Hi Marta, we rent automation to factories for a season at a time, and our SCARA arms come back with torn hoses and knocked joints. I want our own: a four-axis SCARA that stands on a pedestal for packing and assembly. 1000 mm reach, 420 mm stroke, 20 kg at the tool, 250 N of press-down force, all cables inside. We'd build 1,000 a year, for €6,500 each without the controller.

With 20 kg and the arm stretched, it should swing a quarter turn in 1 s. With light parts the tool should reach 10 m/s sideways and 2 m/s vertically. It should also turn a part of 0.4 kg m² by half a turn in 0.5 s. Both arm joints need at least 135° to either side, and customers with tight cells must be able to set hard limits on the swing. Repeatability ±0.03 mm in the plane. Nothing may drop when the power goes, and it has to pass ISO 10218-1 with our controller, which has four amplifiers for 200 V motors up to 1 kW, 24 V, and a two-channel stop.

It bolts down with four M12 on a 200 mm square. Grippers clamp on a 25 mm shank. Customers need a 15-pin and a 9-pin D-sub and two 6 mm and two 4 mm air lines, carried from the base to the second arm. Our cells have 1200 mm of headroom above the pedestal. Keep it under 65 kg, and give the crew a way to hoist it. Sites are dry, 5 to 40 °C. Our fitters must be able to replace the cable set without opening the joints.

The designer's answer:

**What the swing asks of the joints**

The hardest move is the quarter turn in 1 s with 20 kg at 1 m. Half the time accelerating and half braking needs 4 × 1.57 / 1² = 6.3 rad/s². The load alone is 20 kg m²; I estimate 15 more for the arms. That makes 35 × 6.3 = 220 N m at the first joint, J1. The elbow, J2, must hold the forearm straight meanwhile: 20 kg × 6.3 m/s² × 0.4 m = 50 N m from the load. Weight adds a tilting moment of about 400 N m at J1.

±0.03 mm rules out gears with play, so both joints get strain-wave gears. Their ratio follows from 10 m/s. Stock sets in grease run to 4800 rpm. With 80:1 at J1 and 50:1 at J2 that is 360°/s and 576°/s, or 6.3 + 4.0 = 10.3 m/s with arms of 600 and 400 mm. With 100:1 at J1 the sum falls to 9.0 m/s. A 750 W motor gives 2.39 × 80 = 191 N m rated at J1, and I allow 395 N m peak. A 600 W motor gives 1.91 × 50 = 95.5 N m at J2.

I could put J2's motor in the base and drive the elbow by belt. But 0.03 mm at the tool is only 0.004 mm at a pulley of 50 mm radius, too little to trust to a 600 mm belt. The motor therefore rides in the tail of the second arm. J1's motor hangs in the column, its end 75 mm above the mounting face, which keeps the arm low under the ceiling.

**Twelve lines through a turning joint**

An outside hose is what customers tear off. A hollow gear would let the lines through its middle, but it costs more and pushes the motor aside onto a belt. The price decides for plain cup gears, with the lines passing beside them.

The joint's output becomes a crank: a hollow pivot at the arm, one broad post, and a hub that carries the gear's cup. The lines form a bundle of 22.4 mm, come down the pivot and leave sideways through a 44 mm high window opposite the post. The post stands off the axis, so torque would push the hub sideways. A 60 × 85 × 16 roller bearing holds it there, and a 90 × 130 × 16 crossed-roller bearing carries the arm. On its 110 mm mean diameter the 400 N m count as 2 × 400 / 0.11 = 7.3 kN, against a static rating of about 45 kN.

The same cartridge serves J1 and, upside down, J2. Crank, housing, motor plate and bearings are common; rings, ratios and motors differ. That doubles the batches to 2,000 a year. The crank is drop forged in 42CrMo4, since a bar blank of Ø114 × 131 would weigh 10.5 kg and mostly become chips. Its window widens from the dies' parting. The housings are gravity die cast in A356. Aluminium would loosen round a warm bearing, so the roller bearing sits in a steel sleeve shrunk in with 0.07 mm. That lasts 0.07 / (91 × 10⁻⁵) = 77 K above room temperature.

One clamp in the middle of the first arm and one at each motor share the twist. Each joint twists 570 mm of bundle by 154°, or 270° a metre. A coil spring guards the bundle where it passes each crank.

**Arms**

The first arm is a sand-cast A356 box, 83 mm high with 6 mm walls, 12 mm in the wall round each joint's seat. With I ≈ 2.8 × 10⁶ mm⁴, 200 N at the tool bends it about 0.3 mm there, a sag that repeats. Milling it from solid would waste metal, and its closed room needs a core, so sand casting suits 1,000 a year. Eight M8 on a 72 mm circle hold each crank; peak torque is 395 / 0.036 / 8 = 1.4 kN a screw, which friction of 0.15 carries from about 9 kN of preload. At 20 kN the heads would press on the cast arm with 290 MPa, and A356 yields at about 200, so the tightening torque must be worked out for less.

The second arm holds two belt drives that need access from above, so it is an open tray, cast without a core. An open tray twists easily. The aluminium plate that holds the upper shaft nut therefore runs back from rim to rim as a lid, 10 mm thick at the nut and 6 mm behind. The base is cast too, with 7 mm column walls. Flat covers are laser-cut steel. The two ABS covers are moulded: their tools take years to pay back, but the shells come with notches and openings finished.

**Lifting and turning on one shaft**

A ball screw spline shaft, Ø25 with a 50 mm lead, does both in little space. Load and shaft weigh about 209 N. A 400 W motor directly on the screw nut gives 1.27 × 2π / 0.05 = 160 N, too little. A 20:40 tooth belt doubles it to 319 N, and 2 m/s then takes 4800 rpm at the motor.

The half turn in 0.5 s needs 50 rad/s² × 0.4 = 20 N m. A 150 W motor and a 21:1 planetary gear give 10 N m rated and 27 N m peak. At the 44-tooth pulley 27 N m is 771 N in the belt, so the unit is pulled back with 780 N, 390 N a strand, and the slack side stays just taut. Because that pull would overhang the gear's bearing, a second bearing sits under the pulley. All four pulleys have grooves as wide as the belt's tooth, so that the belts lose nothing on reversal.

The lift brake holds 2.5 × 2 × 2π / 0.05 = 628 N. On its own it isn't enough: with the screw nut locked, the load would turn the shaft and screw itself down. The turning motor has a brake as well, worth 10 N m at the shaft against the load's 1.7 N m. J1 and J2 carry no weight about their axes and go without; on a stop the amplifiers short their windings.

**Wiring, building, repair**

Each brake line comes through both channels of the controller's stop, and only that line or the release button opens a brake. A small board in the base makes 5 V for the encoders; one in the second arm shares out the signals.

J1's cartridge is closed and greased, then lowered into the base, and the first arm is bolted on. J2's is closed round the second arm's frame, and the two go on together. Then follow lower shaft nut, belt units, upper shaft nut and shaft. The cable set goes in after them, through the first arm's rear end, and its plugs pass the 45 mm bushes. It comes out the same way with the joints closed. Two M8 holes in the first arm take lifting eyes.

**Check**

- Reach 1000 mm, stroke 420 mm: met. 20 kg: met on motor torque, 209 of 319 N.
- 250 N press: met, 319 × 0.9 × 0.95 = 273 N after losses in screw and belt.
- Quarter turn in 1 s: met with the shaft raised, 220 of 395 N m. That is above the rated 191 N m, so a quarter of the time must be rest. With the shaft fully down, 126 N on 472 mm of Ø25/18 tube bends it 1.5 mm, so heavy loads should travel raised.
- 10 m/s: met with stock gears, but narrowly: 10.3 m/s, and only while both joints run at top speed with the arm straight. The controller caps the joints there, at 360 and 576°/s, since 375 and 720°/s would run the gears at 5000 and 6000 rpm, faster than stock sets allow.
- 2 m/s vertical: met, 2.35 m/s. Half turn in 0.5 s: met, 20 of 27 N m, but at the rated 10 N m only for a quarter of the time.
- ±135°: met with the present stops, ±152° and ±152.5°; the stronger ones must still leave 135°. From about 122° the post pushes the cable spring aside; its wear is to be tested.
- Hard limits: missed at full speed. The stop bolts move to spare holes, but they end only slow overruns. Before release, both joints need stronger stops with metal pieces that crush to catch 20 kg at full speed, at J1 ½ × 35 × 6.283² = 691 J at 360°/s and 395 × 0.297 = 117 J more if the motor pushes on for 17°; their stroke and seats have to be worked out, and may use up some of the 17° of swing beyond 135°.
- ±0.03 mm: to be tested.
- No drop: met on brake torque. Both brakes sit before their belts, so if either belt breaks, the load comes down onto the top collar's bumper. The manual therefore has both belts changed once a year, and the shaft lowered onto that bumper or propped before anyone reaches under it. Whether the bumper stops that fall, up to 209 × 0.42 = 88 J, has to be worked out; if not, the brakes must move to the nuts.
- ISO 10218-1: missed for now, since it wants mechanical stops to hold the rated load at full speed; the stops are the weakest point. The rest is to be assessed with the controller.
- Controller: met on power, 150 to 750 W at 200 V against 1 kW. Whether its amplifiers can short the windings is still to be asked; if not, J1 and J2 need relays that do.
- M12 square, 25 mm shank, D-subs and air, inside cables, cable swap, hoisting: met. There are four 16 mm holes, 31 mm of plain 25 h7 and all six connections on both panels; the widest plug, 39.3 × 12.5 mm, passes the 45 mm bushes, and one M8 eye takes 140 kg.
- Headroom: met, 1055 mm with the shaft up.
- 65 kg: met, about 55 kg by my tally of the pieces. That is over the 50 kg I set myself, so the first one gets weighed.
- 5 to 40 °C: to be tested, above all the bushes' grip in the cold.
- €6,500: not costed; the pieces must be quoted before release. The shared cartridge, cup gears and cast arms serve it.

The castings' thick spots also need a sectioned first article. The model still has the present stop bolts, without the pieces that crush.

design.py (build123d, millimetres) builds the pieces and their assembly, and ends with product, the parts list, where each made piece names the folder of its shop programs. Its other words: bodies: what moves as one, the first standing still; joins: how the copies of a body hold; joints: a tree, each at 0 in the pose drawn; stops: copies that meet at the end of a range; couples: gears, screws, belts and cables; cables: drawn only; order: each copy with the way it comes from, and how far; show: about six seconds of the product at work; stands: false if it is held, hung or bolted down; mounted: what a wall, door or bench holds; bends: pressed aside as the other moves; carries: the load of its use; yearly: how many are made in a year; spec: the ratings, loads, sizes and flows of such a product; drives: what moves each axis; tools: tool points with their payload; unit: two parts of one bought reducer or screw. Part 1 of 4:

FILE: design.py
"""Four-axis SCARA robot, 1000 mm reach, 420 mm stroke, 20 kg, with all cables inside."""

import math
from dataclasses import dataclass
from functools import cache

from build123d import *


# ---------------------------------------------------------------- axes
ARM1, ARM2, STROKE = 600, 400, 420
J1_RANGE, J2_RANGE, J4_RANGE = 152, 152.5, 360
OVERRUN, OVERTRAVEL = 2, 4  # degrees and, on J3, millimetres from the end of a range to its hard stop
J1_Z, J2_Z = 384, 469  # the two machined seats of the first arm
J1_RATIO, J2_RATIO, J4_RATIO, LEAD, STARTS = 80, 50, 21, 50, 2
DRAFT = 1.2
EDGE_BREAK = 0.4  # on cut edges that a hand meets

# ---------------------------------------------------------------- base
COLUMN_R, COLUMN_TOP, COLUMN_WALL = 100, 345, 7
FOOT_X, FOOT_TOP, FOOT_CORNER, FOOT_EDGE = 126, 27, 12, 5
FOOT_HOLE = 16  # for an M12 mounting bolt
FOOT_Y, FOOT_LAND, LAND_FROM, LAND_R = 120, 23, 78, 8  # milled lands for the bolts' washers
BOLT_SQUARE = 200  # four M12 mounting bolts
BOX_X, BOX_BOTTOM, BOX_TOP, BOX_Y, BOX_BLEND, BOX_EDGE = -138, 9, 332, 72, 25, 3
BOX_MOUTH_Y, BOX_MOUTH_Z, BOX_RIM = 54, (28, 312), 12
RIM_R, RIM_UNDER = 85, 323  # seat of the J1 ring
WELL_R, FLOOR_R, FLOOR_RECESS = 76, 91, 6  # bottom opening and its cover
HATCH_X, HATCH_Z, HATCH, HATCH_MOUTH, HATCH_RECESS, HATCH_RAMP = 89, 134, 84, 54, 87, 30
HATCH_PAD = (130, 108)  # inside the column; it backs the hatch's recess and both ramps with a full wall
NOTCH_W, NOTCH_H = 32, 5  # drain notches under the foot
EARTH_BOSS = (45, 196, -10)  # in the rear opening
SHEET = 2
STOCK = 2.5  # on cast faces that are machined

# ---------------------------------------------------------------- joint cartridge, used for J1 and J2; z runs from the first arm's seat toward the motor
PIVOT_R, PIVOT_BORE_R, PILOT_R, PILOT = 45, 25, 43.5, 3
MAIN_R, MAIN_Z, MAIN_W = 65, 6, 16  # crossed-roller bearing RB9016
INNER_LAND_R, OUTER_LAND_R = 49, 59
INNER_NUT_R, OUTER_NUT_R, OUTER_NUT_T, FINE_PITCH = 55, 66, 6.5, 1.5  # a ring nut clamps each of its rings, M90 x 1.5 and M132 x 1.5
RELIEF_W, RELIEF_DEEP = 3, 1.15  # the M90 thread runs out in a groove under the bearing
SPIGOT_R, RING_LIP_R = 66.5, 70  # the housing's pilot in either ring, and the J2 ring's pilot in the second arm
FIT = 0.006  # on the radius of the bearings' seats: k5 on the crank, M6 in rings and sleeve
CRANK_R, HUB_R, WINDOW_Z, WEB_Z, FORGE_DRAFT = 57, 35, (32, 76), (25, 90), 4
POST_NOSE, POST_ANGLE, POST_CORNER_R = 26, 32, 51  # the crank's post is a sector, whose outer corners lie this far round and out
POST_EDGE, POST_FILLET = 8, 8
LIP_R, SEAL_R, SEAL_Z, SEAL_W = 32.5, 40, 92.5, 8
JOURNAL_R, STEADY_R, STEADY_Z, STEADY_W = 30, 42.5, 101, 16  # roller bearing NCF 2912, which takes the post's side thrust and floats axially in itself
SHAFT_RING, BORE_RING = (29.15, 31.45, 1.5), (40.4, 43.8, 2.5)  # its snap rings SW 60 and SB 85: radii as fitted, and thickness
SLEEVE_Z, SLEEVE_FLANGE_R, SLEEVE_SHRINK, ROOM_Z = (91, 122), 57, 0.035, 95  # its steel sleeve is shrunk into the housing, tight to 95 C, and screwed to the floor of the crank's room
CUP_Z, CUP_BOSS, CUP_BORE_R, CUP_R = 121, 3.2, 13, 41  # size 32 cup gear
SPLINE_Z, SPLINE_W, SPLINE_R, CHAMBER_R = 149, 16, 55, 45.5
FLANGE_Z, FLANGE_T, FLANGE_R = 34, 8, 82
HOUSING_R, WAIST_R, WAIST_Z, HOUSING_END = 67, 56, (96, 145), 159
PORT_X, PORT_Z, PORT_CORNER = -32, (45, 97), 18  # the cable port opens a third of the housing's wall, so that the cable unit can swing aside
BUSH_L, BUSH_T, BUSH_FLANGE_R = 50, 2, 29  # lines the cable hole of arm and pivot from end to end
BUSH_BORE_R, BUSH_SEAT_R = 22.5, 24.9  # its seat in the arm still grips it in the cold
PLATE_RIM, PLATE_ROOM, MOTOR_Z = 8, 12, 184
WAVE_Z, WAVE_HUB_R, WAVE_SCREW_Z = (140, 163), 17, 148
SPACER_T = 5
GROOVE_W, GROOVE_DEEP = 2.8, 1.5  # for O-rings of 2 mm cord
HOUSING_ORING, MOTOR_ORING = 113, 73

# ---------------------------------------------------------------- rings and stops
RING1_TIP_R, RING1_CONE_R, RING1_STEP = 69, 82, 16
RING2_TIP_R, RING2_CONE_R, RING2_STEP, RING2_R = 67, 71, 11, 85
STOP1_R, BUFFER1_D = 92, 25  # a buffer is a urethane sleeve on the head of a striker screw
STOP2_R, BUFFER2_R, BUFFER2_D = 78, 86, 22
SPARE_STOPS1, SPARE_STOPS2 = (45, 75, 105, 135), (45, 90, 135)  # degrees to either side; the stop bolts move there to limit a range

# ---------------------------------------------------------------- first arm
ARM_REAR, ARM_FRONT, ARM_BOTTOM, ARM_TOP, ARM_EDGE = -88, 680, 385, 468, 7
ARM_PLAN = [(ARM_REAR - STOCK, 55), (-40, 73), (628, 66), (ARM_FRONT + STOCK, 55)]  # half widths
ARM_WALL, ARM_END_WALL, ARM_PAD, ARM_LID = 6, 12, 16, 12
ARM_DECK, DECK_X = 12, (110, 150)  # under each joint the wall is this thick from side to side, and runs out between DECK_X
EYE_X, EYE_BOSS = (130, 340), 19  # M8 holes for two lifting eyes, either side of the folded robot's centre of mass
SEAT_R, ACCESS_R, END_MOUTH = 52, 46, (68, 46)
TIE_X, TIE_BOLT_X, TIE_BOSS_X, ARM_EARTH_X = ARM1 / 2, 56, 322, -48  # from J1 to the cable clamp in the arm, to its plate's screws and to the earth screw
TIE_TAIL_W = 30
CAP_L, CAP_W, CAP_R, CAP_H, CAP_WALL = 146, 108, 30, 8, 2.5
CAP1_X, CAP2_X = 6, ARM1 - 14
END_COVER = (92, 76)

# ---------------------------------------------------------------- second arm; x runs from J2, z from the mounting face
TAIL_X, TAIL_R, NOSE_X, NOSE_R, FLANK_R = -29, 92, 394, 64, 1400
SKIRT_Z, LEDGE_Z, LEDGE, HOOD_DRAFT, HOOD_EDGE, COVER_WALL = 492, 574, 5.5, 3.6, 14, 3.2
LIP_ROUND = 1.7  # inside the upper cover, at the root of the lip round the user panel
CROWN = [(-118, 680), (-104, 716), (-88, 741), (-55, 767), (-5, 777), (60, 778), (130, 771), (200, 754), (280, 720), (360, 676), (415, 641), (443, 615), (462, 586)]
CHANNEL_X, CHANNEL_INSET, CHANNEL_R = (88, 354), 13.5, 8
BOSS_R, BOSS_TOP, BOSS_BLEND = 26.5, 681, 4
PANEL_X, PANEL_Z, PANEL_Y, PANEL_LIP = (110, 254), (772, 737), 38, 14
KERB_W, KERB_DRAFT = 4, 15  # the pedestal on which the panel's front end stands out of the crown
FRAME_Z, FLOOR_TOP, RIM_TOP, FRAME_INSET, FRAME_WALL, POST_DRAFT = 494, 500, 565, 4.5, 8, 1.6
DATUM_H, DATUM_PAD, DATUM_R = 1.5, (348, 30), 12  # the J2 ring's seat and two pads stand proud of the cast underside, and are faced together
NUT_SEAT, PLATE_SEAT, BOSS_FLOOR = 504, 568, 505.5  # the spline nut sits in the frame, next to the tool, and the screw nut above it in the spline plate
TRAY_Z, KEEL_Z, SNOUT_Z, SNOUT_R, TRAY_WALL, TRAY_DRAFT = 473, 458, 444, 30.5, 2.5, 14
TRAY_PLAN = [(160, 52, 28), (205, 51, 29), (ARM2, 0, 49)]  # circles x, y, r
KEEL_X, KEEL_Y, TRAY_CHAMFER = 227, 24, (134, 486)  # x and z at which the rear end is cut back at 45 degrees
KEEL_END, KEEL_DEEP, KEEL_FADE = ARM2 - 15, 14.5, 50  # the keel is deepest inside the snout, and fades into the tray at KEEL_X
TRAY_ROUND, ROOT_ROUND = TRAY_WALL / 2, 0.8  # in the lower cover's inside corners, and at the roots of snout and screw seats

# ---------------------------------------------------------------- shaft unit and its drives
SHAFT_R, SHAFT_BORE_R, SHAFT_Z, SHAFT_L = 12.5, 9, 395, 660
COLLAR_R, COLLAR_H, COLLAR_Z = 22, 12, 426
LOWER_BUMPER, UPPER_BUMPER = (16, 5), (21, 10)  # radius and height
NUT_R, NUT_FLANGE_R, NUT_FLANGE_T, NUT_NOSE_R, NUT_NOSE, NUT_RING_L, NUT_BODY_R = 33, 43.5, 8, 26, 12, 22, 20  # ball screw spline 2550
BELT_PITCH, BELT_BACK, BELT_TOOTH, TOOTH_H, TOOTH_ANGLE = 5, 1.5, 3.6, 1.2, 25
BELT3 = dict(teeth=120, width=12, drive=20, driven=40, drop=16.5)  # drop: the belt's middle under its unit's plate
BELT4 = dict(teeth=132, width=25, drive=44, driven=44, drop=23.5)
UNIT_Y = 40  # the two drive units stand side by side
J3_PLATE_Z, J3_PLATE_T, J4_PLATE_Z, J4_PLATE_T = 567, 6, 551, 8
J3_FLANGE, J4_FLANGE, RIM_FLANGE_T = (12.5, 18), (30, 37.5), 1.5  # radii of the drive pulleys' flanges
RIM_PRESS = 0.03  # on the radius under a pulley flange
STUB_R = 6
J4_STUB_R, J4_RACE_R, J4_BEARING_R, J4_BEARING_W = 8.5, 10.6, 15, 7  # ball bearing 6903 under the J4 pulley
J4_LEGS, J4_LEG_R, J4_HOUSING_H = ((-47, 11), (40, 17)), 5, 49  # screws in the legs of its housing
BRAKE_R, BRAKE_Z, BRAKE_RECESS = 32, -34, 2
BRAKE_HOUSING_R, PULLEY_ROOM_R, PULLEY_ROOM = 35, 21, 27
REAR_POST, FRONT_POST, TENSION = (-46, 28), (56, 7.5), 5
SPLINE_POSTS, SPLINE_DOWELS, SPLINE_PLATE_T = [(-12, 50), (-12, -50)], [(-24, 50), (-24, -50)], 10  # from the shaft
DOWEL_SLOT = (7, 6.02)  # the second dowel stands in a slot that points at the first, so that their distance needn't match
LID_X, LID_INSET, LID_T, LID_STEP = (262, 322), 15, 6, -48  # the spline plate runs back from rim to rim as a lid, which closes the frame against twist
BULKHEAD_X, BULKHEAD_Y, RIB_TOP = 282, (14, 45), 511  # a wall inside the J4 belt's loop, on a cross rib under the belts, braces that lid
FEED_RIB_W, FEED_RIB_TOP = 14, 509  # through these ribs along the wall a post without a riser is fed from its neighbour
WINDOW_R = 14  # a cored hole under each drive unit, by which the casting is clamped
PANEL_FOOT, PANEL_FRONT_X, PANEL_BOLT_Y, GYRO_X = (98, 541), 266, 30, 303

# ---------------------------------------------------------------- standard parts and cables
PITCH = {3: 0.5, 4: 0.7, 5: 0.8, 6: 1, 8: 1.25, 10: 1.5}
CLEAR = {3: 3.4, 4: 4.5, 5: 5.5, 6: 6.6, 8: 9, 10: 11}
HEAD = {3: 5.5, 4: 7, 5: 8.5, 6: 10, 8: 13, 10: 16}
KEY = {3: 2.5, 4: 3, 5: 4, 6: 5, 8: 6, 10: 8}
WASHER = {4: (4.3, 9, 0.8), 8: (8.4, 16, 1.6), 10: (10.5, 20, 2)}  # ISO 7089: bore, outside, thickness
CLINCH = {3: (4.2, 6.3, 1.5), 4: (5.4, 7.9, 2)}  # self-clinching nuts: shank, body, height
SERVO_80 = dict(side=80, spigot=70, pcd=90, screw=5, flange=8, shaft=19, reach=40)  # IEC-style servo flanges
SERVO_60 = dict(side=60, spigot=50, pcd=70, screw=5, flange=7, shaft=14, reach=28)
SERVO_40 = dict(side=40, spigot=30, pcd=46, screw=4, flange=6, shaft=8, reach=22)
MOTOR_L = {1: 125, 2: 105, 3: 112, 4: 115}
BUNDLE_R, BUNDLE_BEND = 11.2, 55  # the cable unit is a round bundle of twelve lines
LAY = {"thick": (2.45, 7.3), "inner": (2.95, -0.65), "outer": (4.05, -7.1), "tube 6": (7.5, 3.25), "tube 4": (7.2, -3.2), "earth": (9.65, -0.7)}  # each kind lies here and opposite, and touches its neighbours
BOW_X, BOW_Z, BOW_TURN, ARCH = -90, 8, 77, 61  # from BOW_Z it leaves a pivot in an S, to BOW_X beside the housing; inside the first arm it arches over the pivot
SPRING_R, SPRING_WIRE, SPRING_TIP_Z = 14, 1.2, -4  # the coil spring in which it passes a crank
CLAMP_X, CLAMP_Z, CLAMP_Y = -65, 203, 24
SADDLE_T, SADDLE_W, SADDLE_ROOM, LINER_LIP = 1.5, 26, 32, 2
LINER_SQUEEZE, LINER_GRIP, SPRING_SOCKET = 0.2, 0.5, 10  # each half of a rubber liner stands proud of the saddle's room, and is bored under the size of bundle and spring
UNIT_PLUG, UNIT_PLUG_AT = (24, 15, 14), (-80, 52, 106)  # each half of the cable unit's in-line plug, and where the two meet
INLET_Z, LUG_L, LUG_T = 152, 15, 0.8
AIR_REAR = [(6, 18, 46), (6, 42, 60), (4, 18, 76), (4, 42, 90)]  # tube, y, z
DSUB_REAR = [(15, -28, 109), (9, -28, 76)]  # pins, y, z
AIR_TOP = [(6, 70, -22), (6, 86, 0), (4, 48, -24), (4, 48, -4)]  # tube, along the panel, y
DSUB_TOP = [(15, 26, -16.5), (9, 46, 20)]  # staggered, to leave room for both plugs' hoods
BUTTON_TOP, LAMP_TOP = (105, -22), (127, 0)
DSUB = {15: (27.6, 33.3), 9: (19.3, 25)}  # IEC 60807 shell and screw spacing
AIR_THREAD = {6: 12, 4: 10}
BOARD_T, STANDOFF_H = 1.6, 8
DC_BOARD, DC_BOARD_AT = (80, 52), (-12, 204)
CONTROL_BOARD, CONTROL_BOARD_Z = (100, 46), 680

# ---------------------------------------------------------------- sizes that follow
UP = (Align.CENTER, Align.CENTER, Align.MIN)
DOWN = (Align.CENTER, Align.CENTER, Align.MAX)
FLIP = Rot(180, 0, 0)
ARM_MID = (ARM_BOTTOM + ARM_TOP) / 2
MAIN_END = MAIN_Z + MAIN_W
THREAD_END = MAIN_END + OUTER_NUT_T + 0.5
SPIGOT_Z, STEADY_END = THREAD_END + 0.5, STEADY_Z + STEADY_W
BUNDLE_X = CLAMP_X - SHEET / 2 - SADDLE_ROOM / 2
SPRING_END_Z = CLAMP_Z - SADDLE_W / 2 + SPRING_SOCKET
DATUM_Z = FRAME_Z - DATUM_H
RING1_FOOT, RING2_FOOT = J1_Z - COLUMN_TOP, DATUM_Z - J2_Z
GEAR_SEAT = J2_Z + FLANGE_Z
POST_TOP = LEDGE_Z - COVER_WALL
PANEL_SLOPE = math.degrees(math.atan2(PANEL_Z[0] - PANEL_Z[1], PANEL_X[1] - PANEL_X[0]))
PLATE_TOP, LID_TOP = PLATE_SEAT + SPLINE_PLATE_T, PLATE_SEAT + LID_T


def pulley_r(teeth):
    """The tip radius of an AT5 pulley."""
    return round(BELT_PITCH * teeth / math.tau - 0.61, 2)


def centres(belt):
    free, step = BELT_PITCH * (belt["teeth"] - (belt["drive"] + belt["driven"]) / 2) / 4, pulley_r(belt["driven"]) - pulley_r(belt["drive"])
    return free + math.sqrt(free**2 - step**2 / 2)


def unit_place(belt, y, z):
    """A drive unit's place in the second arm; its x points at the shaft."""
    return Pos(ARM2 - math.sqrt(centres(belt) ** 2 - y**2), y, z) * Rot(0, 0, -math.degrees(math.asin(y / centres(belt))))


J1 = Pos(0, 0, J1_Z) * FLIP
J2 = Pos(ARM1, 0, J2_Z)
FORE = Pos(ARM1, 0, 0)
QUILL = Pos(ARM1 + ARM2, 0, 0)
UNIT3, UNIT4 = unit_place(BELT3, -UNIT_Y, J3_PLATE_Z), unit_place(BELT4, UNIT_Y, J4_PLATE_Z)
PANEL = Pos(PANEL_X[0], 0, PANEL_Z[0]) * Rot(0, PANEL_SLOPE, 0)
REAR = Location(Plane((BOX_X, 0, 0), x_dir=(0, -1, 0), z_dir=(-1, 0, 0)))
FRONT = Location(Plane((HATCH_X, 0, HATCH_Z), x_dir=(0, 1, 0), z_dir=(1, 0, 0)))
ENDS = [Location(Plane((ARM_REAR, 0, ARM_MID), x_dir=(0, -1, 0), z_dir=(-1, 0, 0))), Location(Plane((ARM_FRONT, 0, ARM_MID), x_dir=(0, 1, 0), z_dir=(1, 0, 0)))]
CAPS = [Pos(CAP1_X, 0, ARM_TOP + 1), Pos(CAP2_X, 0, ARM_BOTTOM - 1) * FLIP]


# ================================================================ helpers
@dataclass(frozen=True)
class Holes:
    """A pattern of holes. Each place lies in the mouth, with its z pointing out of the metal."""

    places: list
    d: float
    depth: float
    kind: str = "drill"  # or "tap", "ream"
    through: bool = True
    counterbore: tuple = ()
    broken: bool = False  # the mouth lies open to the hand

    @property
    def mouth(self):
        """The diameter to which a broken mouth is countersunk."""
        return (self.counterbore[0] if self.counterbore else self.d) + 2 * EDGE_BREAK

    @property
    def pilot(self):
        """Diameter and full depth of the drilled hole."""
        if self.kind == "tap":
            return round(self.d - PITCH[self.d] + 0.02, 1), self.depth + (0 if self.through else 1.6 * PITCH[self.d])
        if self.kind == "ream":
            return self.d - 0.2, self.depth + (0 if self.through else 1)
        return self.d, self.depth

    @property
    def seats(self):
        """Where the screws' heads bear."""
        return [p * Pos(0, 0, -self.counterbore[1]) for p in self.places] if self.counterbore else self.places


def tapped(places, size, depth, through=False, broken=False):
    return Holes(places, size, depth, "tap", through, broken=broken)


def clearance(places, size, depth, sunk=0, broken=False):
    return Holes(places, CLEAR[size], depth, counterbore=(HEAD[size] + 1, sunk) if sunk else (), broken=broken)


def clinched(places, size):
    """Holes in sheet for self-clinching nuts or standoffs."""
    return Holes(places, CLINCH[size][0], SHEET)


def reamed(places, d, depth):
    return Holes(places, d, depth, "ream", False)


def cut_holes(*patterns):
    for holes in patterns:
        steps = {(holes.d, holes.depth), holes.pilot, holes.counterbore} - {()}
        with Locations(*holes.places):
            for d, depth in sorted(steps, reverse=True):
                Cylinder(d / 2, depth, align=DOWN, mode=Mode.SUBTRACT)
            if holes.broken:
                Cone(holes.mouth / 2 - 1, holes.mouth / 2, 1, align=DOWN, mode=Mode.SUBTRACT)


def rims(part, *planes):
    """The outlines of a part's faces in those planes."""
    return [face.outer_wire() for plane in planes for face in part.faces().filter_by(plane) if abs(plane.to_local_coords(face.center()).Z) < 0.01]


def break_edges(wires, above=-math.inf):
    chamfer([edge for wire in wires for edge in wire.edges() if edge.center().Z > above], EDGE_BREAK)


def circle(pcd, count, z=0, start=0):
    return [Rot(0, 0, start + 360 * k / count) * Pos(pcd / 2, 0, z) for k in range(count)]


def corners(x, y, z=0):
    return [Pos(a * x, b * y, z) for a, b in ((1, 1), (-1, 1), (-1, -1), (1, -1))]


def under(places):
    return [p * FLIP for p in places]


def at(place, x=0, y=0, z=0):
    return (place * Pos(x, y, z)).position


def on(frame, places):
    return [frame * p for p in places]


def lifted(places, dz):
    return [p * Pos(0, 0, dz) for p in places]


def radial(angles, r, z):
    return [Rot(0, 0, a) * Pos(r, 0, z) * Rot(0, 90, 0) for a in angles]


def chamfered(profile):
    """The corners (r, z) of a turned profile; a third number breaks that corner."""
    points = []
    for before, point, after in zip([profile[-1], *profile], profile, [*profile[1:], profile[0]]):
        if len(point) == 2:
            points.append(point)
            continue
        for other in (before, after):
            share = point[2] / math.dist(point[:2], other[:2])
            points.append(tuple(a + (b - a) * share for a, b in zip(point[:2], other[:2])))
    return points


def half_section(profile):
    with BuildSketch(Plane.XZ) as section:
        with BuildLine():
            Polyline(*chamfered(profile), close=True)
        make_face()
    return section.sketch


def turned(profile):
    with BuildPart() as part:
        revolve(half_section(profile), Axis.Z)
    return part.part


def tube(inner, outer, length):
    return turned([(inner, 0), (outer, 0), (outer, length), (inner, length)])


def outline(edges, z=0):
    """The face inside edges that run counter-clockwise."""
    return Face(Wire(edges)).moved(Pos(0, 0, z))


def wrap(circles, z=0):
    """The outline of a band round circles (x, y, r), listed counter-clockwise."""
    touch = []
    for (x0, y0, r0), (x1, y1, r1) in zip(circles, [*circles[1:], circles[0]]):
        touch.append(math.atan2(y1 - y0, x1 - x0) - math.acos((r0 - r1) / math.hypot(x1 - x0, y1 - y0)))
    rim = lambda c, a: (c[0] + c[2] * math.cos(a), c[1] + c[2] * math.sin(a))
    edges = []
    for k, c in enumerate(circles):
        a, b = touch[k - 1], touch[k]
        edges.append(Edge.make_three_point_arc(rim(c, a), rim(c, a + (b - a) % math.tau / 2), rim(c, b)))
        edges.append(Edge.make_line(rim(c, b), rim(circles[(k + 1) % len(circles)], b)))
    return outline(edges, z)


def rounded(length, width, r, x=0, y=0, z=0):
    return wrap([(x + a * (length / 2 - r), y + b * (width / 2 - r), r) for a, b in ((1, 1), (-1, 1), (-1, -1), (1, -1))], z)


def drafted_block(x0, x1, z0, z1, half_y):
    """A block that narrows to both sides of the parting y = 0."""
    with BuildPart() as block:
        with BuildSketch(Plane.XZ):
            with Locations(((x0 + x1) / 2, (z0 + z1) / 2)):
                Rectangle(x1 - x0, z1 - z0)
        extrude(amount=half_y, both=True, taper=DRAFT)
    return block.part


def post(r, z0, z1, draft=2):
    """A cast post of radius r at its top."""
    return Solid.make_cone(r + (z1 - z0) * math.tan(math.radians(draft)), r, z1 - z0, Plane.XY.offset(z0))


def strip(path, thickness, half_width):
    """Sheet bent along the corners (x, z) of its middle line, with an inner radius of one thickness."""
    points = [Vector(p) for p in path]
    ways = [(b - a).normalized() for a, b in zip(points, points[1:])]
    sides, radii = ([], []), []
    for p, a, b in zip(points, [ways[0], *ways], [*ways, ways[-1]]):
        mitre = Vector(-(a + b).Y, (a + b).X) * (thickness / 2 / (1 + a.dot(b)))
        sides[0].append(p + mitre)
        sides[1].append(p - mitre)
        if abs(turn := a.cross(b).Z) > 1e-6:
            radii += [(p + mitre, thickness * (1 if turn > 0 else 2)), (p - mitre, thickness * (2 if turn > 0 else 1))]
    with BuildPart() as sheet:
        with BuildSketch(Plane.XZ) as side:
            with BuildLine():
                Polyline(*sides[0], *sides[1][::-1], close=True)
            make_face()
            for corner, r in radii:
                fillet(side.vertices().sort_by_distance(corner)[0], r)
        extrude(amount=half_width, both=True)
    return sheet.part


def stop_angle(reach, bolt_r, head_d, buffer_r, buffer_d):
    """How far round from the buffer's rest a stop bolt stands."""
    gap = (head_d + buffer_d) / 2
    return reach + OVERRUN + math.degrees(math.acos((bolt_r**2 + buffer_r**2 - gap**2) / (2 * bolt_r * buffer_r)))


def arm2_plan(inset, z):
    """The second arm from above: two round ends and two long arcs that touch them."""
    to_tail, to_nose, span = FLANK_R - TAIL_R, FLANK_R - NOSE_R, NOSE_X - TAIL_X
    along = (to_tail**2 - to_nose**2 + span**2) / (2 * span)
    centre = Vector(TAIL_X + along, -math.sqrt(to_tail**2 - along**2))
    tail, nose = (centre + (Vector(x, 0) - centre).normalized() * (FLANK_R - inset) for x in (TAIL_X, NOSE_X))
    widest, other = centre + Vector(0, FLANK_R - inset), lambda p: Vector(p.X, -p.Y)
    arcs = [(nose, widest, tail), (tail, (TAIL_X - TAIL_R + inset, 0), other(tail)), (other(tail), other(widest), other(nose)), (other(nose), (NOSE_X + NOSE_R - inset, 0), nose)]
    return outline([Edge.make_three_point_arc(*arc) for arc in arcs], z)


def flank_y(x, inset):
    return max(v.Y for v in arm2_plan(inset, 0).outer_wire().intersect(Axis((x, 0, 0), (0, 1, 0))))


# ================================================================ hole patterns
PIVOT_BOLTS, PIVOT_DOWEL = circle(72, 8, start=22.5), [Pos(36, 0)]
SLEEVE_BOLTS = circle(103, 4, start=45)
CUP_BOLTS, SPLINE_BOLTS = circle(40, 8), circle(100, 16, start=11.25)
FLANGE_BOLTS, PLATE_BOLTS = circle(152, 8, start=22.5), circle(126, 6, start=30)
RING_BOLTS = [p for k, p in enumerate(circle(185, 12)) if k % 6]
RING_DOWEL = [Pos(92.5, 0)]
FIXING_BOLTS = [Pos(-50, y) for y in (-12, 12)]
STOP1_ANGLE = stop_angle(J1_RANGE, STOP1_R, HEAD[10], STOP1_R, BUFFER1_D)
STOP2_ANGLE = 180 - stop_angle(J2_RANGE, STOP2_R, HEAD[8], BUFFER2_R, BUFFER2_D)
STOPS1 = under([Rot(0, 0, s * a) * Pos(STOP1_R, 0, RING1_STEP) for a in (STOP1_ANGLE, *SPARE_STOPS1) for s in (1, -1)])
STOPS2 = under([Rot(0, 0, s * a) * Pos(STOP2_R, 0, RING2_STEP) for a in (STOP2_ANGLE, *SPARE_STOPS2) for s in (1, -1)])
BUFFERS = [J1 * Pos(STOP1_R, 0), J2 * Pos(-BUFFER2_R, 0)]
FLOOR_BOLTS, HATCH_BOLTS = circle(167, 6, start=30), corners(35, 35)
REAR_BOLTS = [Pos(y, z) for z in (19, 109, 212, 321) for y in (-62, 62)]
CAP_BOLTS, END_BOLTS = corners(59.5, 33), corners(39, 31)
COVER_BOLTS = [Pos(x, s * flank_y(x, CHANNEL_INSET)) for x in CHANNEL_X for s in (1, -1)]
TRAY_BOLTS = [Pos(x, s * y) for x, y in ((236, 62), (ARM2, 41.5)) for s in (1, -1)]
UNIT_BOLTS = [Pos(a, s * b) for a, b in (REAR_POST, FRONT_POST) for s in (1, -1)]
BRAKE_HOUSING_BOLTS, BRAKE_BOLTS = circle(61, 4)[1:], circle(56, 4, start=45)
NUT_BOLTS, NOSE_BOLTS, OUTPUT_BOLTS = circle(75, 4, start=45), circle(43, 6), circle(30, 6)
GEAR_BOLTS = circle(70, 4, start=45)
SPLINE_PLATE_BOLTS, SPLINE_PLATE_DOWELS = [Pos(*p) for p in SPLINE_POSTS], [Pos(*p) for p in SPLINE_DOWELS]
STOP_CAP_BOLTS = circle(80, 2)
TIE_BOLTS = [Pos(TIE_BOLT_X, y) for y in (-9, 9)]
LID_BOLTS = [*(Pos(x, s * flank_y(x, LID_INSET)) for x in LID_X for s in (1, -1)), *(Pos(BULKHEAD_X, y) for y in BULKHEAD_Y)]
GYRO_BOLTS = [Pos(GYRO_X, y) for y in (-19, 19)]
PANEL_BOLTS = [Pos(PANEL_FOOT[0], s * PANEL_BOLT_Y, PANEL_FOOT[1]) for s in (1, -1)]
PANEL_FRONT_BOLTS = [Pos(PANEL_FRONT_X, s * PANEL_BOLT_Y) for s in (1, -1)]
INLET_BOLTS = on(Pos(0, INLET_Z), corners(41.5, 16))  # size 10B bulkhead housing
EARTH_BOLT = [Pos(44, 233)]
BASE_EARTH = REAR * Pos(*EARTH_BOSS)
ARM_EARTH = Pos(ARM_EARTH_X, 0, J1_Z + ARM_PAD + 2)  # y runs along an earth lug
FRAME_EARTH = Pos(-90, -34, BOSS_FLOOR) * Rot(0, 0, 215)
SADDLE_BOLTS = [Pos(CLAMP_X, s * CLAMP_Y, CLAMP_Z) * Rot(0, -90, 0) for s in (1, -1)]


def motor_bolts(servo):
    return circle(servo["pcd"], 4, start=45)


def board_bolts(size):
    return corners(size[0] / 2 - 4.5, size[1] / 2 - 4.5)


def dsub_bolts(sockets):
    """Two screws for each (pins, place); a socket lies along the x of its place."""
    return [place * Pos(s * DSUB[pins][1] / 2, 0) for pins, place in sockets for s in (1, -1)]


REAR_SOCKETS = [(pins, Pos(-y, z)) for pins, y, z in DSUB_REAR]
REAR_FITTINGS = [(d, Pos(-y, z)) for d, y, z in AIR_REAR]
TOP_SOCKETS = [(pins, PANEL * Pos(s, y) * Rot(0, 0, 90)) for pins, s, y in DSUB_TOP]
TOP_FITTINGS = [(d, PANEL * Pos(s, y)) for d, s, y in AIR_TOP]
DC_PLACE = Pos(*DC_BOARD_AT, SHEET) * FLIP  # on the connector plate's outer face, looking in
CONTROL_PLACE = Location(Plane((PANEL_X[0] + SHEET, 0, CONTROL_BOARD_Z), x_dir=(0, 0, 1), z_dir=(-1, 0, 0)))


# ================================================================ base
BASE_HOLES = {
    "bottom": [Holes(under(corners(BOLT_SQUARE / 2, BOLT_SQUARE / 2)), FOOT_HOLE, FOOT_TOP), reamed(under([Pos(110, s * 60) for s in (1, -1)]), 8, 12),
               tapped(under(lifted(FLOOR_BOLTS, FLOOR_RECESS)), 4, 8)],
    "top": [tapped(lifted(RING_BOLTS, COLUMN_TOP), 6, 15.5), reamed(lifted(RING_DOWEL, COLUMN_TOP), 6, 8)],
    "rear": [tapped([*on(REAR, REAR_BOLTS), BASE_EARTH], 4, 7.5)],
    "front": [tapped(on(FRONT, HATCH_BOLTS), 4, 7.5)],
    "lands": [Holes(corners(BOLT_SQUARE / 2, BOLT_SQUARE / 2, FOOT_LAND), FOOT_HOLE, 1, through=False, broken=True)],  # the upper mouths of the mounting holes
}


@cache
def base_casting():
    with BuildPart() as casting:
        add(drafted_block(-FOOT_X, FOOT_X, -2 * STOCK, FOOT_TOP, FOOT_Y))
        fillet([e for e in casting.edges() if abs(e.center().Y) > FOOT_Y - 1 and abs(e.center().X) > FOOT_X / 2], FOOT_CORNER)
        fillet([e for e in casting.edges() if e.center().Z > FOOT_LAND and abs(e.center().Y) > 1], FOOT_EDGE)
        with BuildSketch(Plane.XZ):
            with BuildLine():
                root = TangentArc((COLUMN_R, FOOT_LAND + 9), (COLUMN_R + 7, FOOT_LAND), tangent=(0, -1))
                Polyline(root @ 1, (0, FOOT_LAND), (0, COLUMN_TOP + 2 * STOCK), (COLUMN_R, COLUMN_TOP + 2 * STOCK), root @ 0)
            make_face()
        revolve(axis=Axis.Z)
        add(drafted_block(-2 * FOOT_X, 2 * FOOT_X, -FOOT_TOP, COLUMN_TOP + 1.8 * STOCK, 2 * FOOT_Y), mode=Mode.INTERSECT)
        with BuildPart() as box:
            with BuildSketch() as plan:
                Circle(COLUMN_R)
                with Locations((-COLUMN_R, 0)):
                    Rectangle(COLUMN_R, 2 * BOX_Y)
                fillet([v for v in plan.vertices() if -COLUMN_R < v.X < 0], BOX_BLEND)
            extrude(amount=COLUMN_TOP)
            add(drafted_block(BOX_X - STOCK - 1.5, 0, BOX_BOTTOM, BOX_TOP, COLUMN_R + 1), mode=Mode.INTERSECT)
            fillet([e for e in box.edges() if e.bounding_box().min.Z > BOX_TOP - 3 and abs(e.center().Y) > BOX_Y - 1], BOX_EDGE)
    return casting.part


@cache
def base_core():
    """The room inside, carried on through the four openings."""
    bore = COLUMN_R - COLUMN_WALL
    with BuildPart() as core:
        revolve(half_section([(0, -40), (WELL_R, -40), (WELL_R, 20), (bore, 30, 3), (bore, RIM_UNDER - 6, 3), (RIM_R - STOCK, RIM_UNDER), (RIM_R - STOCK, COLUMN_TOP + 40), (0, COLUMN_TOP + 40)]), Axis.Z)
        extrude(FRONT * Pos(0, 0, -12) * rounded(*HATCH_PAD, 8), amount=30, mode=Mode.SUBTRACT)
        extrude(FRONT * Pos(0, 0, -20) * rounded(HATCH_MOUTH, HATCH_MOUTH, 8), amount=60)
        low, high = BOX_MOUTH_Z
        extrude(REAR * rounded(2 * BOX_MOUTH_Y, high - low, 8, y=(low + high) / 2, z=-20), amount=60)
        with BuildPart() as box:
            extrude(REAR * rounded(2 * (BOX_Y - COLUMN_WALL), RIM_UNDER - low + 4, 6, y=(low + RIM_UNDER) / 2 - 2, z=-100), amount=100 - BOX_RIM)
            fillet(box.faces().sort_by(Axis.X)[0].edges(), BOX_EDGE)
        extrude(BASE_EARTH * wrap([(0, 0, 7), (BOX_Y - EARTH_BOSS[0], 0, 9)]), amount=-12, mode=Mode.SUBTRACT)
    return core.part


BASE_FACES = {"bottom": Plane.XY, "top": Plane.XY.offset(COLUMN_TOP), "rear": Plane(REAR)}


@cache
def base_faced():
    with BuildPart() as base:
        add(base_casting())
        with Locations((BOX_X, 0, 0)):
            Box(400, 400, COLUMN_TOP, align=(Align.MIN, Align.CENTER, Align.MIN), mode=Mode.INTERSECT)
    return base.part


@cache
def make_base():
    with BuildPart() as base:
        add(base_faced())
        break_edges(rims(base.part, BASE_FACES["bottom"], BASE_FACES["top"]))
        break_edges(rims(base.part, BASE_FACES["rear"]), above=FOOT_TOP)
        add(base_core(), mode=Mode.SUBTRACT)
        revolve(half_section([(0, RIM_UNDER - 4), (RIM_R, RIM_UNDER - 4), (RIM_R, COLUMN_TOP - 0.5), (RIM_R + 0.5, COLUMN_TOP), (0, COLUMN_TOP)]), Axis.Z, mode=Mode.SUBTRACT)
        Cylinder(FLOOR_R, FLOOR_RECESS, align=UP, mode=Mode.SUBTRACT)
        Box(NOTCH_W, 3 * FOOT_Y, NOTCH_H, align=UP, mode=Mode.SUBTRACT)
        with BuildPart(mode=Mode.SUBTRACT) as lands:
            with Locations(*corners(LAND_FROM + 30, LAND_FROM + 30, FOOT_LAND)):
                Box(60, 60, 20, align=UP)
            fillet(lands.edges(), LAND_R)
        ramp = HATCH_RECESS / 2 + 12 * math.tan(math.radians(HATCH_RAMP))
        with BuildSketch(Plane.XZ):
            with Locations((HATCH_X, HATCH_Z)):
                Polygon((0, -HATCH_RECESS / 2), (12, -ramp), (12, ramp), (0, HATCH_RECESS / 2), align=None)
        extrude(amount=60, both=True, mode=Mode.SUBTRACT)
        cut_holes(*sum(BASE_HOLES.values(), []))
    return base.part


def flat(face, thickness, *patterns):
    with BuildPart() as plate:
        extrude(face, amount=thickness)
        cut_holes(*patterns)
    return plate.part


def make_bottom_cover():
    return flat(Face(Wire.make_circle(FLOOR_R - 1)), SHEET, clearance(lifted(FLOOR_BOLTS, SHEET), 4, SHEET))


def make_hatch():
    return flat(rounded(HATCH, HATCH, 4), SHEET, clearance(lifted(HATCH_BOLTS, SHEET), 4, SHEET))


CONNECTOR_HOLES = [clinched(lifted(INLET_BOLTS, SHEET), 4), tapped(lifted(EARTH_BOLT, SHEET), 4, SHEET, True), Holes(lifted(dsub_bolts(REAR_SOCKETS), SHEET), 3.2, SHEET),
                   clinched(under(on(DC_PLACE, board_bolts(DC_BOARD))), 3)]


def connector_plan(z=0):
    return rounded(2 * BOX_Y - 4, BOX_TOP - BOX_BOTTOM - 5, 4, y=(BOX_TOP + BOX_BOTTOM) / 2, z=z)


def make_connector_plate():
    with BuildPart() as plate:
        extrude(connector_plan(), amount=SHEET)
        break_edges(rims(plate.part, Plane.XY.offset(SHEET)))
        extrude(rounded(65, 35, 3, y=INLET_Z), amount=SHEET, mode=Mode.SUBTRACT)
        for pins, place in REAR_SOCKETS:
            extrude(place * rounded(DSUB[pins][0] + 0.4, 11, 2), amount=SHEET, mode=Mode.SUBTRACT)
        cut_holes(clearance(lifted(REAR_BOLTS, SHEET), 4, SHEET), *CONNECTOR_HOLES, *(Holes(lifted([p], SHEET), AIR_THREAD[d] + 0.5, SHEET) for d, p in REAR_FITTINGS))
    return plate.part


# ================================================================ joint rings
THREAD_BORE_R = OUTER_NUT_R - 0.8


def bearing_seat(foot):
    """From a ring's face inward: the housing's pilot, the ring nut's thread and its run-out, the bearing's seat and the lip under it."""
    return [(SPIGOT_R, foot, 0.5), (SPIGOT_R, THREAD_END), (OUTER_NUT_R, THREAD_END), (OUTER_NUT_R, MAIN_END + 0.5), (THREAD_BORE_R, MAIN_END + 0.5), (THREAD_BORE_R, MAIN_END - 1.5),
            (MAIN_R - FIT, MAIN_END - 2), (MAIN_R - FIT, MAIN_Z), (OUTER_LAND_R, MAIN_Z), (OUTER_LAND_R, 1, 0.5)]


RING1_PROFILE = [(RING1_TIP_R, 1), (RING1_CONE_R, RING1_STEP), (COLUMN_R, RING1_STEP, 0.8), (COLUMN_R, RING1_FOOT, 0.5), (RIM_R - 0.09, RING1_FOOT), (RIM_R - 0.09, RING1_FOOT + 4, 0.5),
                 (FLANGE_R + 0.4, RING1_FOOT + 4), (FLANGE_R + 0.4, FLANGE_Z), *bearing_seat(FLANGE_Z)]
RING1_HOLES = {"arm": [clearance(under(lifted(RING_BOLTS, RING1_STEP)), 6, RING1_FOOT - RING1_STEP, sunk=6.5, broken=True), tapped(STOPS1, 10, RING1_FOOT - RING1_STEP, True, broken=True)],
               "gear": [tapped(lifted(FLANGE_BOLTS, FLANGE_Z), 6, 14), reamed(lifted(RING_DOWEL, RING1_FOOT), 6, 8)]}
RING2_END = FLANGE_Z - 0.5
RING2_PROFILE = [(RING2_TIP_R, 1), (RING2_CONE_R, RING2_STEP), (RING2_R, RING2_STEP, 0.8), (RING2_R, RING2_FOOT, 0.5), (RING_LIP_R - 0.02, RING2_FOOT), (RING_LIP_R - 0.02, RING2_END, 0.8), *bearing_seat(RING2_END)]
RING2_HOLES = {"gear": [tapped(lifted(FLANGE_BOLTS, RING2_FOOT), 6, RING2_FOOT - RING2_STEP, True), tapped(under(lifted(STOPS2, RING2_STEP - RING2_FOOT)), 8, RING2_FOOT - RING2_STEP, True)]}


def turned_and_drilled(profile, holes):
    with BuildPart() as part:
        revolve(half_section(profile), Axis.Z)
        cut_holes(*sum(holes.values(), []))
    return part.part


def make_j1_ring():
    return turned_and_drilled(RING1_PROFILE, RING1_HOLES)


def make_j2_ring():
    return turned_and_drilled(RING2_PROFILE, RING2_HOLES)


# ================================================================ joint cartridge
SHAFT_GROOVE, BORE_GROOVE = ((STEADY_END, STEADY_END + ring[2] + 0.1) for ring in (SHAFT_RING, BORE_RING))
RELIEF_Z = (MAIN_Z, MAIN_Z + RELIEF_W)
CRANK_PROFILE = [(PIVOT_BORE_R + 0.1, -PILOT, 1), (PILOT_R - 0.045, -PILOT, 0.5), (PILOT_R - 0.045, 0.3), (PIVOT_R - 0.01, 0.3, 0.8), (PIVOT_R - 0.01, MAIN_Z + 1), (PIVOT_R + FIT, MAIN_Z + 2), (PIVOT_R + FIT, MAIN_END),
                 (INNER_LAND_R, MAIN_END), (INNER_LAND_R, WEB_Z[0]), (CRANK_R, WEB_Z[0], 1), (CRANK_R, WEB_Z[1], 1), (LIP_R, WEB_Z[1]), (LIP_R, STEADY_Z, 1), (JOURNAL_R + FIT, STEADY_Z), (JOURNAL_R + FIT, CUP_Z, 0.5),
                 (CUP_BORE_R - 0.01, CUP_Z), (CUP_BORE_R - 0.01, CUP_Z + 7, 0.5), (0, CUP_Z + 7), (0, WINDOW_Z[0] + POST_FILLET), (PIVOT_BORE_R + 0.1, WINDOW_Z[0] + POST_FILLET)]
CRANK_GROOVES = [(PIVOT_R - RELIEF_DEEP, PIVOT_R + 1, *RELIEF_Z), (SHAFT_RING[0], JOURNAL_R + 1, *SHAFT_GROOVE)]  # two radii and two heights
CRANK_HOLES = {"arm": [tapped(under(lifted(PIVOT_BOLTS, -PILOT)), 8, 19.5), reamed(under(lifted(PIVOT_DOWEL, -PILOT)), 6, 8)],
               "gear": [tapped(lifted(CUP_BOLTS, CUP_Z), 8, 14)]}


def cut_grooves(grooves):
    for inner, outer, z0, z1 in grooves:
        with Locations((0, 0, z0)):
            add(tube(inner, outer, z1 - z0), mode=Mode.SUBTRACT)


def post_plan(nose, edge):
    """The outline from the circle nose round the post's two corners; its back lies beyond the crank's rim."""
    x, y = (POST_CORNER_R * part(math.radians(POST_ANGLE)) for part in (math.cos, math.sin))
    return wrap([nose, (x, -y, edge), (CRANK_R, 0, edge), (x, y, edge)])


@cache
def crank_window():
    """What the forging dies leave open round the post and the gear's hub; it widens from the parting y = 0."""
    reach, (low, high) = CRANK_R + 30, WINDOW_Z
    lean = reach * math.tan(math.radians(FORGE_DRAFT))
    with BuildPart() as window:
        with BuildSketch(Plane.YZ):
            Polygon((reach, low - lean), (reach, high + lean), (-reach, high - lean), (-reach, low + lean), align=None)
        extrude(amount=reach, both=True)
        extrude(post_plan((POST_NOSE + POST_EDGE, 0, POST_EDGE), POST_EDGE), amount=WEB_Z[1], mode=Mode.SUBTRACT)
        fillet([e for e in window.edges(Select.LAST) if e.bounding_box().size.Z < POST_FILLET], POST_FILLET)
        with BuildSketch(Plane.XY.offset(high - lean - 1)):
            Circle(reach - 1)
            add(post_plan((0, 0, HUB_R), POST_EDGE + POST_FILLET + 2), mode=Mode.SUBTRACT)
        extrude(amount=STEADY_Z - high + lean)
        split(bisect_by=Plane.XZ, keep=Keep.BOTTOM)
        mirror(about=Plane.XZ)
    return window.part

def make_crank():
    """The joint's output: a hollow pivot, one broad post and a hub for the flexspline, so that the cables pass beside the gear."""
    with BuildPart() as crank:
        revolve(half_section(CRANK_PROFILE), Axis.Z)
        add(crank_window(), mode=Mode.SUBTRACT)
        cut_grooves(CRANK_GROOVES)
        cut_holes(*sum(CRANK_HOLES.values(), []))
    return crank.part


SLEEVE_R, SINK_D = CHAMBER_R + SLEEVE_SHRINK, 9.2
SLEEVE_PROFILE = [(SEAL_R - 2, SLEEVE_Z[0], 0.3), (SLEEVE_FLANGE_R, SLEEVE_Z[0], 0.5), (SLEEVE_FLANGE_R, ROOM_Z, 0.3), (SLEEVE_R, ROOM_Z), (SLEEVE_R, SLEEVE_Z[1], 0.8),
                  (STEADY_R - FIT, SLEEVE_Z[1], 0.5), (STEADY_R - FIT, STEADY_Z), (SEAL_R, STEADY_Z, 0.5), (SEAL_R, SEAL_Z), (SEAL_R - 2, SEAL_Z)]
SLEEVE_GROOVE = (STEADY_R - 1, BORE_RING[1], *BORE_GROOVE)
SLEEVE_HOLES = clearance(under(lifted(SLEEVE_BOLTS, SLEEVE_Z[0])), 4, ROOM_Z - SLEEVE_Z[0])


def make_bearing_sleeve():
    """The steel seat of the crank's roller bearing and lip seal, whose fit doesn't open as the housing warms."""
    with BuildPart() as sleeve:
        revolve(half_section(SLEEVE_PROFILE), Axis.Z)
        cut_grooves([SLEEVE_GROOVE])
        cut_holes(SLEEVE_HOLES)
        with Locations(*SLEEVE_HOLES.places):
            Cone(2, SINK_D / 2, SINK_D / 2 - 2, align=DOWN, mode=Mode.SUBTRACT)
    return sleeve.part


HOUSING_PROFILE = [(OUTER_LAND_R, SPIGOT_Z, 0.5), (SPIGOT_R - 0.015, SPIGOT_Z, 0.5), (SPIGOT_R - 0.015, FLANGE_Z), (FLANGE_R, FLANGE_Z, 0.5), (FLANGE_R, FLANGE_Z + FLANGE_T, 0.5), (HOUSING_R, FLANGE_Z + FLANGE_T),
                   (HOUSING_R, WAIST_Z[0]), (WAIST_R, WAIST_Z[0] + HOUSING_R - WAIST_R), (WAIST_R, WAIST_Z[1] - HOUSING_R + WAIST_R), (HOUSING_R, WAIST_Z[1]), (HOUSING_R, HOUSING_END, 0.5),
                   (SPLINE_R, HOUSING_END, 0.5), (SPLINE_R, SPLINE_Z), (CHAMBER_R, SPLINE_Z, 0.5), (CHAMBER_R, ROOM_Z, 0.5), (OUTER_LAND_R, ROOM_Z)]
HOUSING_HOLES = {"arm": [clearance(under(lifted(FLANGE_BOLTS, FLANGE_Z)), 6, FLANGE_T)], "room": [tapped(under(lifted(SLEEVE_BOLTS, ROOM_Z)), 4, 9.3)],
                 "gear": [tapped(lifted(SPLINE_BOLTS, SPLINE_Z), 5, 10.5), tapped(lifted(PLATE_BOLTS, HOUSING_END), 4, 9.2)]}


def oring_groove(bore, z):
    with Locations((0, 0, z - GROOVE_DEEP)):
        add(tube(bore / 2 - 0.4, bore / 2 - 0.4 + GROOVE_W, GROOVE_DEEP), mode=Mode.SUBTRACT)


def cable_port(reach):
    """A notch across the housing's back; its far edge slopes with the cable unit."""
    low, high = PORT_Z
    with BuildPart() as port:
        extrude(Plane.XZ * rounded(reach + PORT_X, high - low, PORT_CORNER, (PORT_X - reach) / 2, (low + high) / 2), amount=HOUSING_R - 2, both=True)
        revolve(half_section([(0, high - 10), (HOUSING_R - 12, high - 10), (HOUSING_R - 1, high + 1), (0, high + 1)]), Axis.Z, mode=Mode.SUBTRACT)
    return port.part


def make_gear_housing():
    with BuildPart() as housing:
        revolve(half_section(HOUSING_PROFILE), Axis.Z)
        add(cable_port(FLANGE_R + PORT_CORNER), mode=Mode.SUBTRACT)
        oring_groove(HOUSING_ORING, HOUSING_END)
        cut_holes(*sum(HOUSING_HOLES.values(), []))
    return housing.part


PLATE_WALL = MOTOR_Z - HOUSING_END - PLATE_ROOM
MOTOR_PLATE_PROFILE = [(SPLINE_R, HOUSING_END, 0.5), (HOUSING_R, HOUSING_END, 0.5), (HOUSING_R, HOUSING_END + PLATE_RIM, 0.5), (OUTER_LAND_R, HOUSING_END + PLATE_RIM), (OUTER_LAND_R, MOTOR_Z, 0.5),
                       (SERVO_80["spigot"] / 2 + 0.01, MOTOR_Z, 0.3), (SERVO_80["spigot"] / 2 + 0.01, MOTOR_Z - 3.5), (20, MOTOR_Z - 3.5), (20, MOTOR_Z - PLATE_WALL), (SPLINE_R, MOTOR_Z - PLATE_WALL)]
MOTOR_PLATE_HOLES = {"gear": [clearance(under(lifted(PLATE_BOLTS, HOUSING_END)), 4, PLATE_RIM)],
                     "motor": [tapped(lifted(motor_bolts(SERVO_80), MOTOR_Z), 5, 9.3), tapped(lifted(FIXING_BOLTS, MOTOR_Z), 4, 7.2)]}  # blind, to keep the grease in


def make_motor_plate():
    with BuildPart() as plate:
        revolve(half_section(MOTOR_PLATE_PROFILE), Axis.Z)
        oring_groove(MOTOR_ORING, MOTOR_Z)
        cut_holes(*sum(MOTOR_PLATE_HOLES.values(), []))
    return plate.part


INNER_NUT_PROFILE = [(PIVOT_R, 0.5), (INNER_NUT_R, 0.5, 0.5), (INNER_NUT_R, MAIN_Z - 0.5, 0.3), (INNER_LAND_R, MAIN_Z - 0.5), (INNER_LAND_R, MAIN_Z), (PIVOT_R, MAIN_Z)]
INNER_NUT_HOLES = {"top": [Holes(under(circle(2 * INNER_NUT_R - 6.5, 4, 0.5)), 3, MAIN_Z - 1)]}  # for a pin spanner
OUTER_NUT_PROFILE = [(OUTER_LAND_R, MAIN_END, 0.3), (MAIN_R - 0.5, MAIN_END), (MAIN_R - 0.5, MAIN_END + 1), (OUTER_NUT_R, MAIN_END + 1), (OUTER_NUT_R, MAIN_END + OUTER_NUT_T, 0.5), (OUTER_LAND_R, MAIN_END + OUTER_NUT_T, 0.3)]
OUTER_NUT_HOLES = {"top": [Holes(circle(2 * OUTER_LAND_R + 6, 4, MAIN_END + OUTER_NUT_T), 3, OUTER_NUT_T)]}
CUP_SPACER_PROFILE = [(CUP_BORE_R + 0.02, 0, 0.3), (26, 0, 0.5), (26, SPACER_T, 0.3), (CUP_BORE_R + 0.02, SPACER_T, 0.3)]
CUP_SPACER_HOLES = {"top": [Holes(lifted(CUP_BOLTS, SPACER_T), 8.5, SPACER_T), Holes(circle(45, 2, SPACER_T, 22.5), 2.5, SPACER_T)]}  # bolts and two air holes


def make_inner_ring_nut():
    return turned_and_drilled(INNER_NUT_PROFILE, INNER_NUT_HOLES)


def make_outer_ring_nut():
    return turned_and_drilled(OUTER_NUT_PROFILE, OUTER_NUT_HOLES)


def make_flexspline_spacer():
    return turned_and_drilled(CUP_SPACER_PROFILE, CUP_SPACER_HOLES)


FIXING_PATH = [(-43, MOTOR_Z + SHEET / 2), (CLAMP_X, MOTOR_Z + SHEET / 2), (CLAMP_X, CLAMP_Z + SADDLE_W / 2 + 2)]
FIXING_Y = CLAMP_Y + 7
FIXING_HOLES = [clinched(lifted(SADDLE_BOLTS, SHEET / 2), 4)]
SADDLE_TOP, SADDLE_Y = SADDLE_ROOM + SADDLE_T / 2, (SADDLE_ROOM + SADDLE_T) / 2
SADDLE_PATH = [(-FIXING_Y, SADDLE_T / 2), (-SADDLE_Y, SADDLE_T / 2), (-SADDLE_Y, SADDLE_TOP), (SADDLE_Y, SADDLE_TOP), (SADDLE_Y, SADDLE_T / 2), (FIXING_Y, SADDLE_T / 2)]
SADDLE = Location(Plane((CLAMP_X - SHEET / 2, 0, CLAMP_Z), x_dir=(0, 1, 0), z_dir=(-1, 0, 0)))


def make_cable_plate():
    with BuildPart() as plate:
        add(strip(FIXING_PATH, SHEET, FIXING_Y))
        cut_holes(clearance(lifted(FIXING_BOLTS, MOTOR_Z + SHEET), 4, SHEET), *FIXING_HOLES)
    return plate.part


def make_cable_saddle():
    with BuildPart() as saddle:
        add(strip(SADDLE_PATH, SADDLE_T, SADDLE_W / 2))
        cut_holes(clearance([Pos(s * CLAMP_Y, 0, SADDLE_T) for s in (1, -1)], 4, SADDLE_T))
    return saddle.part


LINER_HALVES = [Pos(0, 0, SADDLE_ROOM / 2) * Rot(0, turn, 0) for turn in (0, 180)]  # in a saddle, whose y points at the joint


def liner_outside():
    with BuildPart() as liner:
        Box(SADDLE_ROOM, SADDLE_W + 2 * LINER_LIP, SADDLE_ROOM / 2 + LINER_SQUEEZE, align=UP)
        fillet(liner.edges().filter_by(Axis.Y).group_by(Axis.Z)[-1], SADDLE_T + 0.5)
        with GridLocations(0, SADDLE_W + LINER_LIP, 1, 2):
            Box(SADDLE_ROOM + 2 * LINER_LIP, LINER_LIP, SADDLE_ROOM / 2 - LINER_LIP, align=UP)
    return liner.part


def liner_room():
    lines, socket, end, floor = BUNDLE_R - LINER_GRIP, SPRING_R - LINER_SQUEEZE, SADDLE_W / 2 + LINER_LIP, SADDLE_W / 2 - SPRING_SOCKET
    with BuildPart() as room:
        with BuildSketch():
            Polygon((0, -end), (0, end), (-socket, end), (-socket, floor), (-lines, floor), (-lines, 1 - end), (-lines - 1, -end), align=None)
        revolve(axis=Axis.Y, revolution_arc=180)
    return room.part


def make_saddle_liner():
    """Half of a split rubber block that squeezes the bundle all round, with a socket for the end of a cable spring and lips round the saddle's edges."""
    with BuildPart() as liner:
        add(liner_outside())
        add(liner_room(), mode=Mode.SUBTRACT)
    return liner.part


# ================================================================ first arm
def pivot_holes(joint):
    return [clearance(on(joint, lifted(PIVOT_BOLTS, -PILOT)), 8, ARM_PAD - PILOT + 3), reamed(on(joint, lifted(PIVOT_DOWEL, -PILOT)), 6, 8)]


SEATS = [J1, J2 * Rot(0, 0, 180)]  # x toward the buffer, z away from the arm
PAD = Pos(0, 0, J1_Z + ARM_PAD + 2)  # the top of the J1 seat inside the arm
TIE_BOSS = Pos(TIE_BOSS_X, 0, ARM_BOTTOM)
TIE_BOSS_HOLE = clearance(under([TIE_BOSS]), 4, PAD.position.Z - ARM_BOTTOM, sunk=5.5)
EYES = [Pos(x, 0, ARM_TOP) for x in EYE_X]
ARM_HOLES = {"bottom": [*pivot_holes(J1), TIE_BOSS_HOLE, tapped(BUFFERS[:1], 10, ARM_PAD + 2, True), tapped(on(CAPS[1], CAP_BOLTS), 4, 8)],
             "top": [*pivot_holes(J2), tapped(BUFFERS[1:], 8, ARM_PAD + 2, True), tapped(on(CAPS[0], CAP_BOLTS), 4, 8), tapped([*on(PAD, TIE_BOLTS), ARM_EARTH], 4, 7.5), tapped(EYES, 8, 13)],
             "ends": [tapped([end * p for end in ENDS for p in END_BOLTS], 4, 7.5)]}
SEAT_PLAN = [(0, 0, SEAT_R), (STOP1_R, 0, 12)]
ACCESS_PLAN = [(ARM_EARTH_X + 8, 0, 14), (0, 0, ACCESS_R), (TIE_BOLT_X - 5, 0, 19)]


def arm_plan(inset, end_inset):
    half = [(x + end_inset * ((k == 0) - (k == len(ARM_PLAN) - 1)), y - inset) for k, (x, y) in enumerate(ARM_PLAN)]
    with BuildSketch(Plane.XY.offset(ARM_MID)) as plan:
        Polygon(*[(x, -y) for x, y in half], *half[::-1], align=None)
        fillet([v for v in plan.vertices() if ARM_PLAN[1][0] - 1 < v.X < ARM_PLAN[2][0] + 1], 150 - inset)
    return plan.sketch


@cache
def arm_casting():
    with BuildPart() as casting:
        extrude(arm_plan(0, -0.5), amount=(ARM_TOP - ARM_BOTTOM) / 2, both=True, taper=DRAFT)
        fillet([e for e in casting.edges() if abs(e.center().Z - ARM_MID) > 1 and (e.bounding_box().size.Z < 1 or not ARM_REAR < e.center().X < ARM_FRONT)], ARM_EDGE)
        for seat in SEATS:
            add(extrude(wrap([(x, y, r + 0.5) for x, y, r in SEAT_PLAN], -4), amount=4 + STOCK, taper=5, mode=Mode.PRIVATE).moved(seat))
        for cap in CAPS:
            add(extrude(rounded(CAP_L + 1, CAP_W + 1, CAP_R, z=-4), amount=4 + STOCK, taper=5, mode=Mode.PRIVATE).moved(cap))
    return casting.part
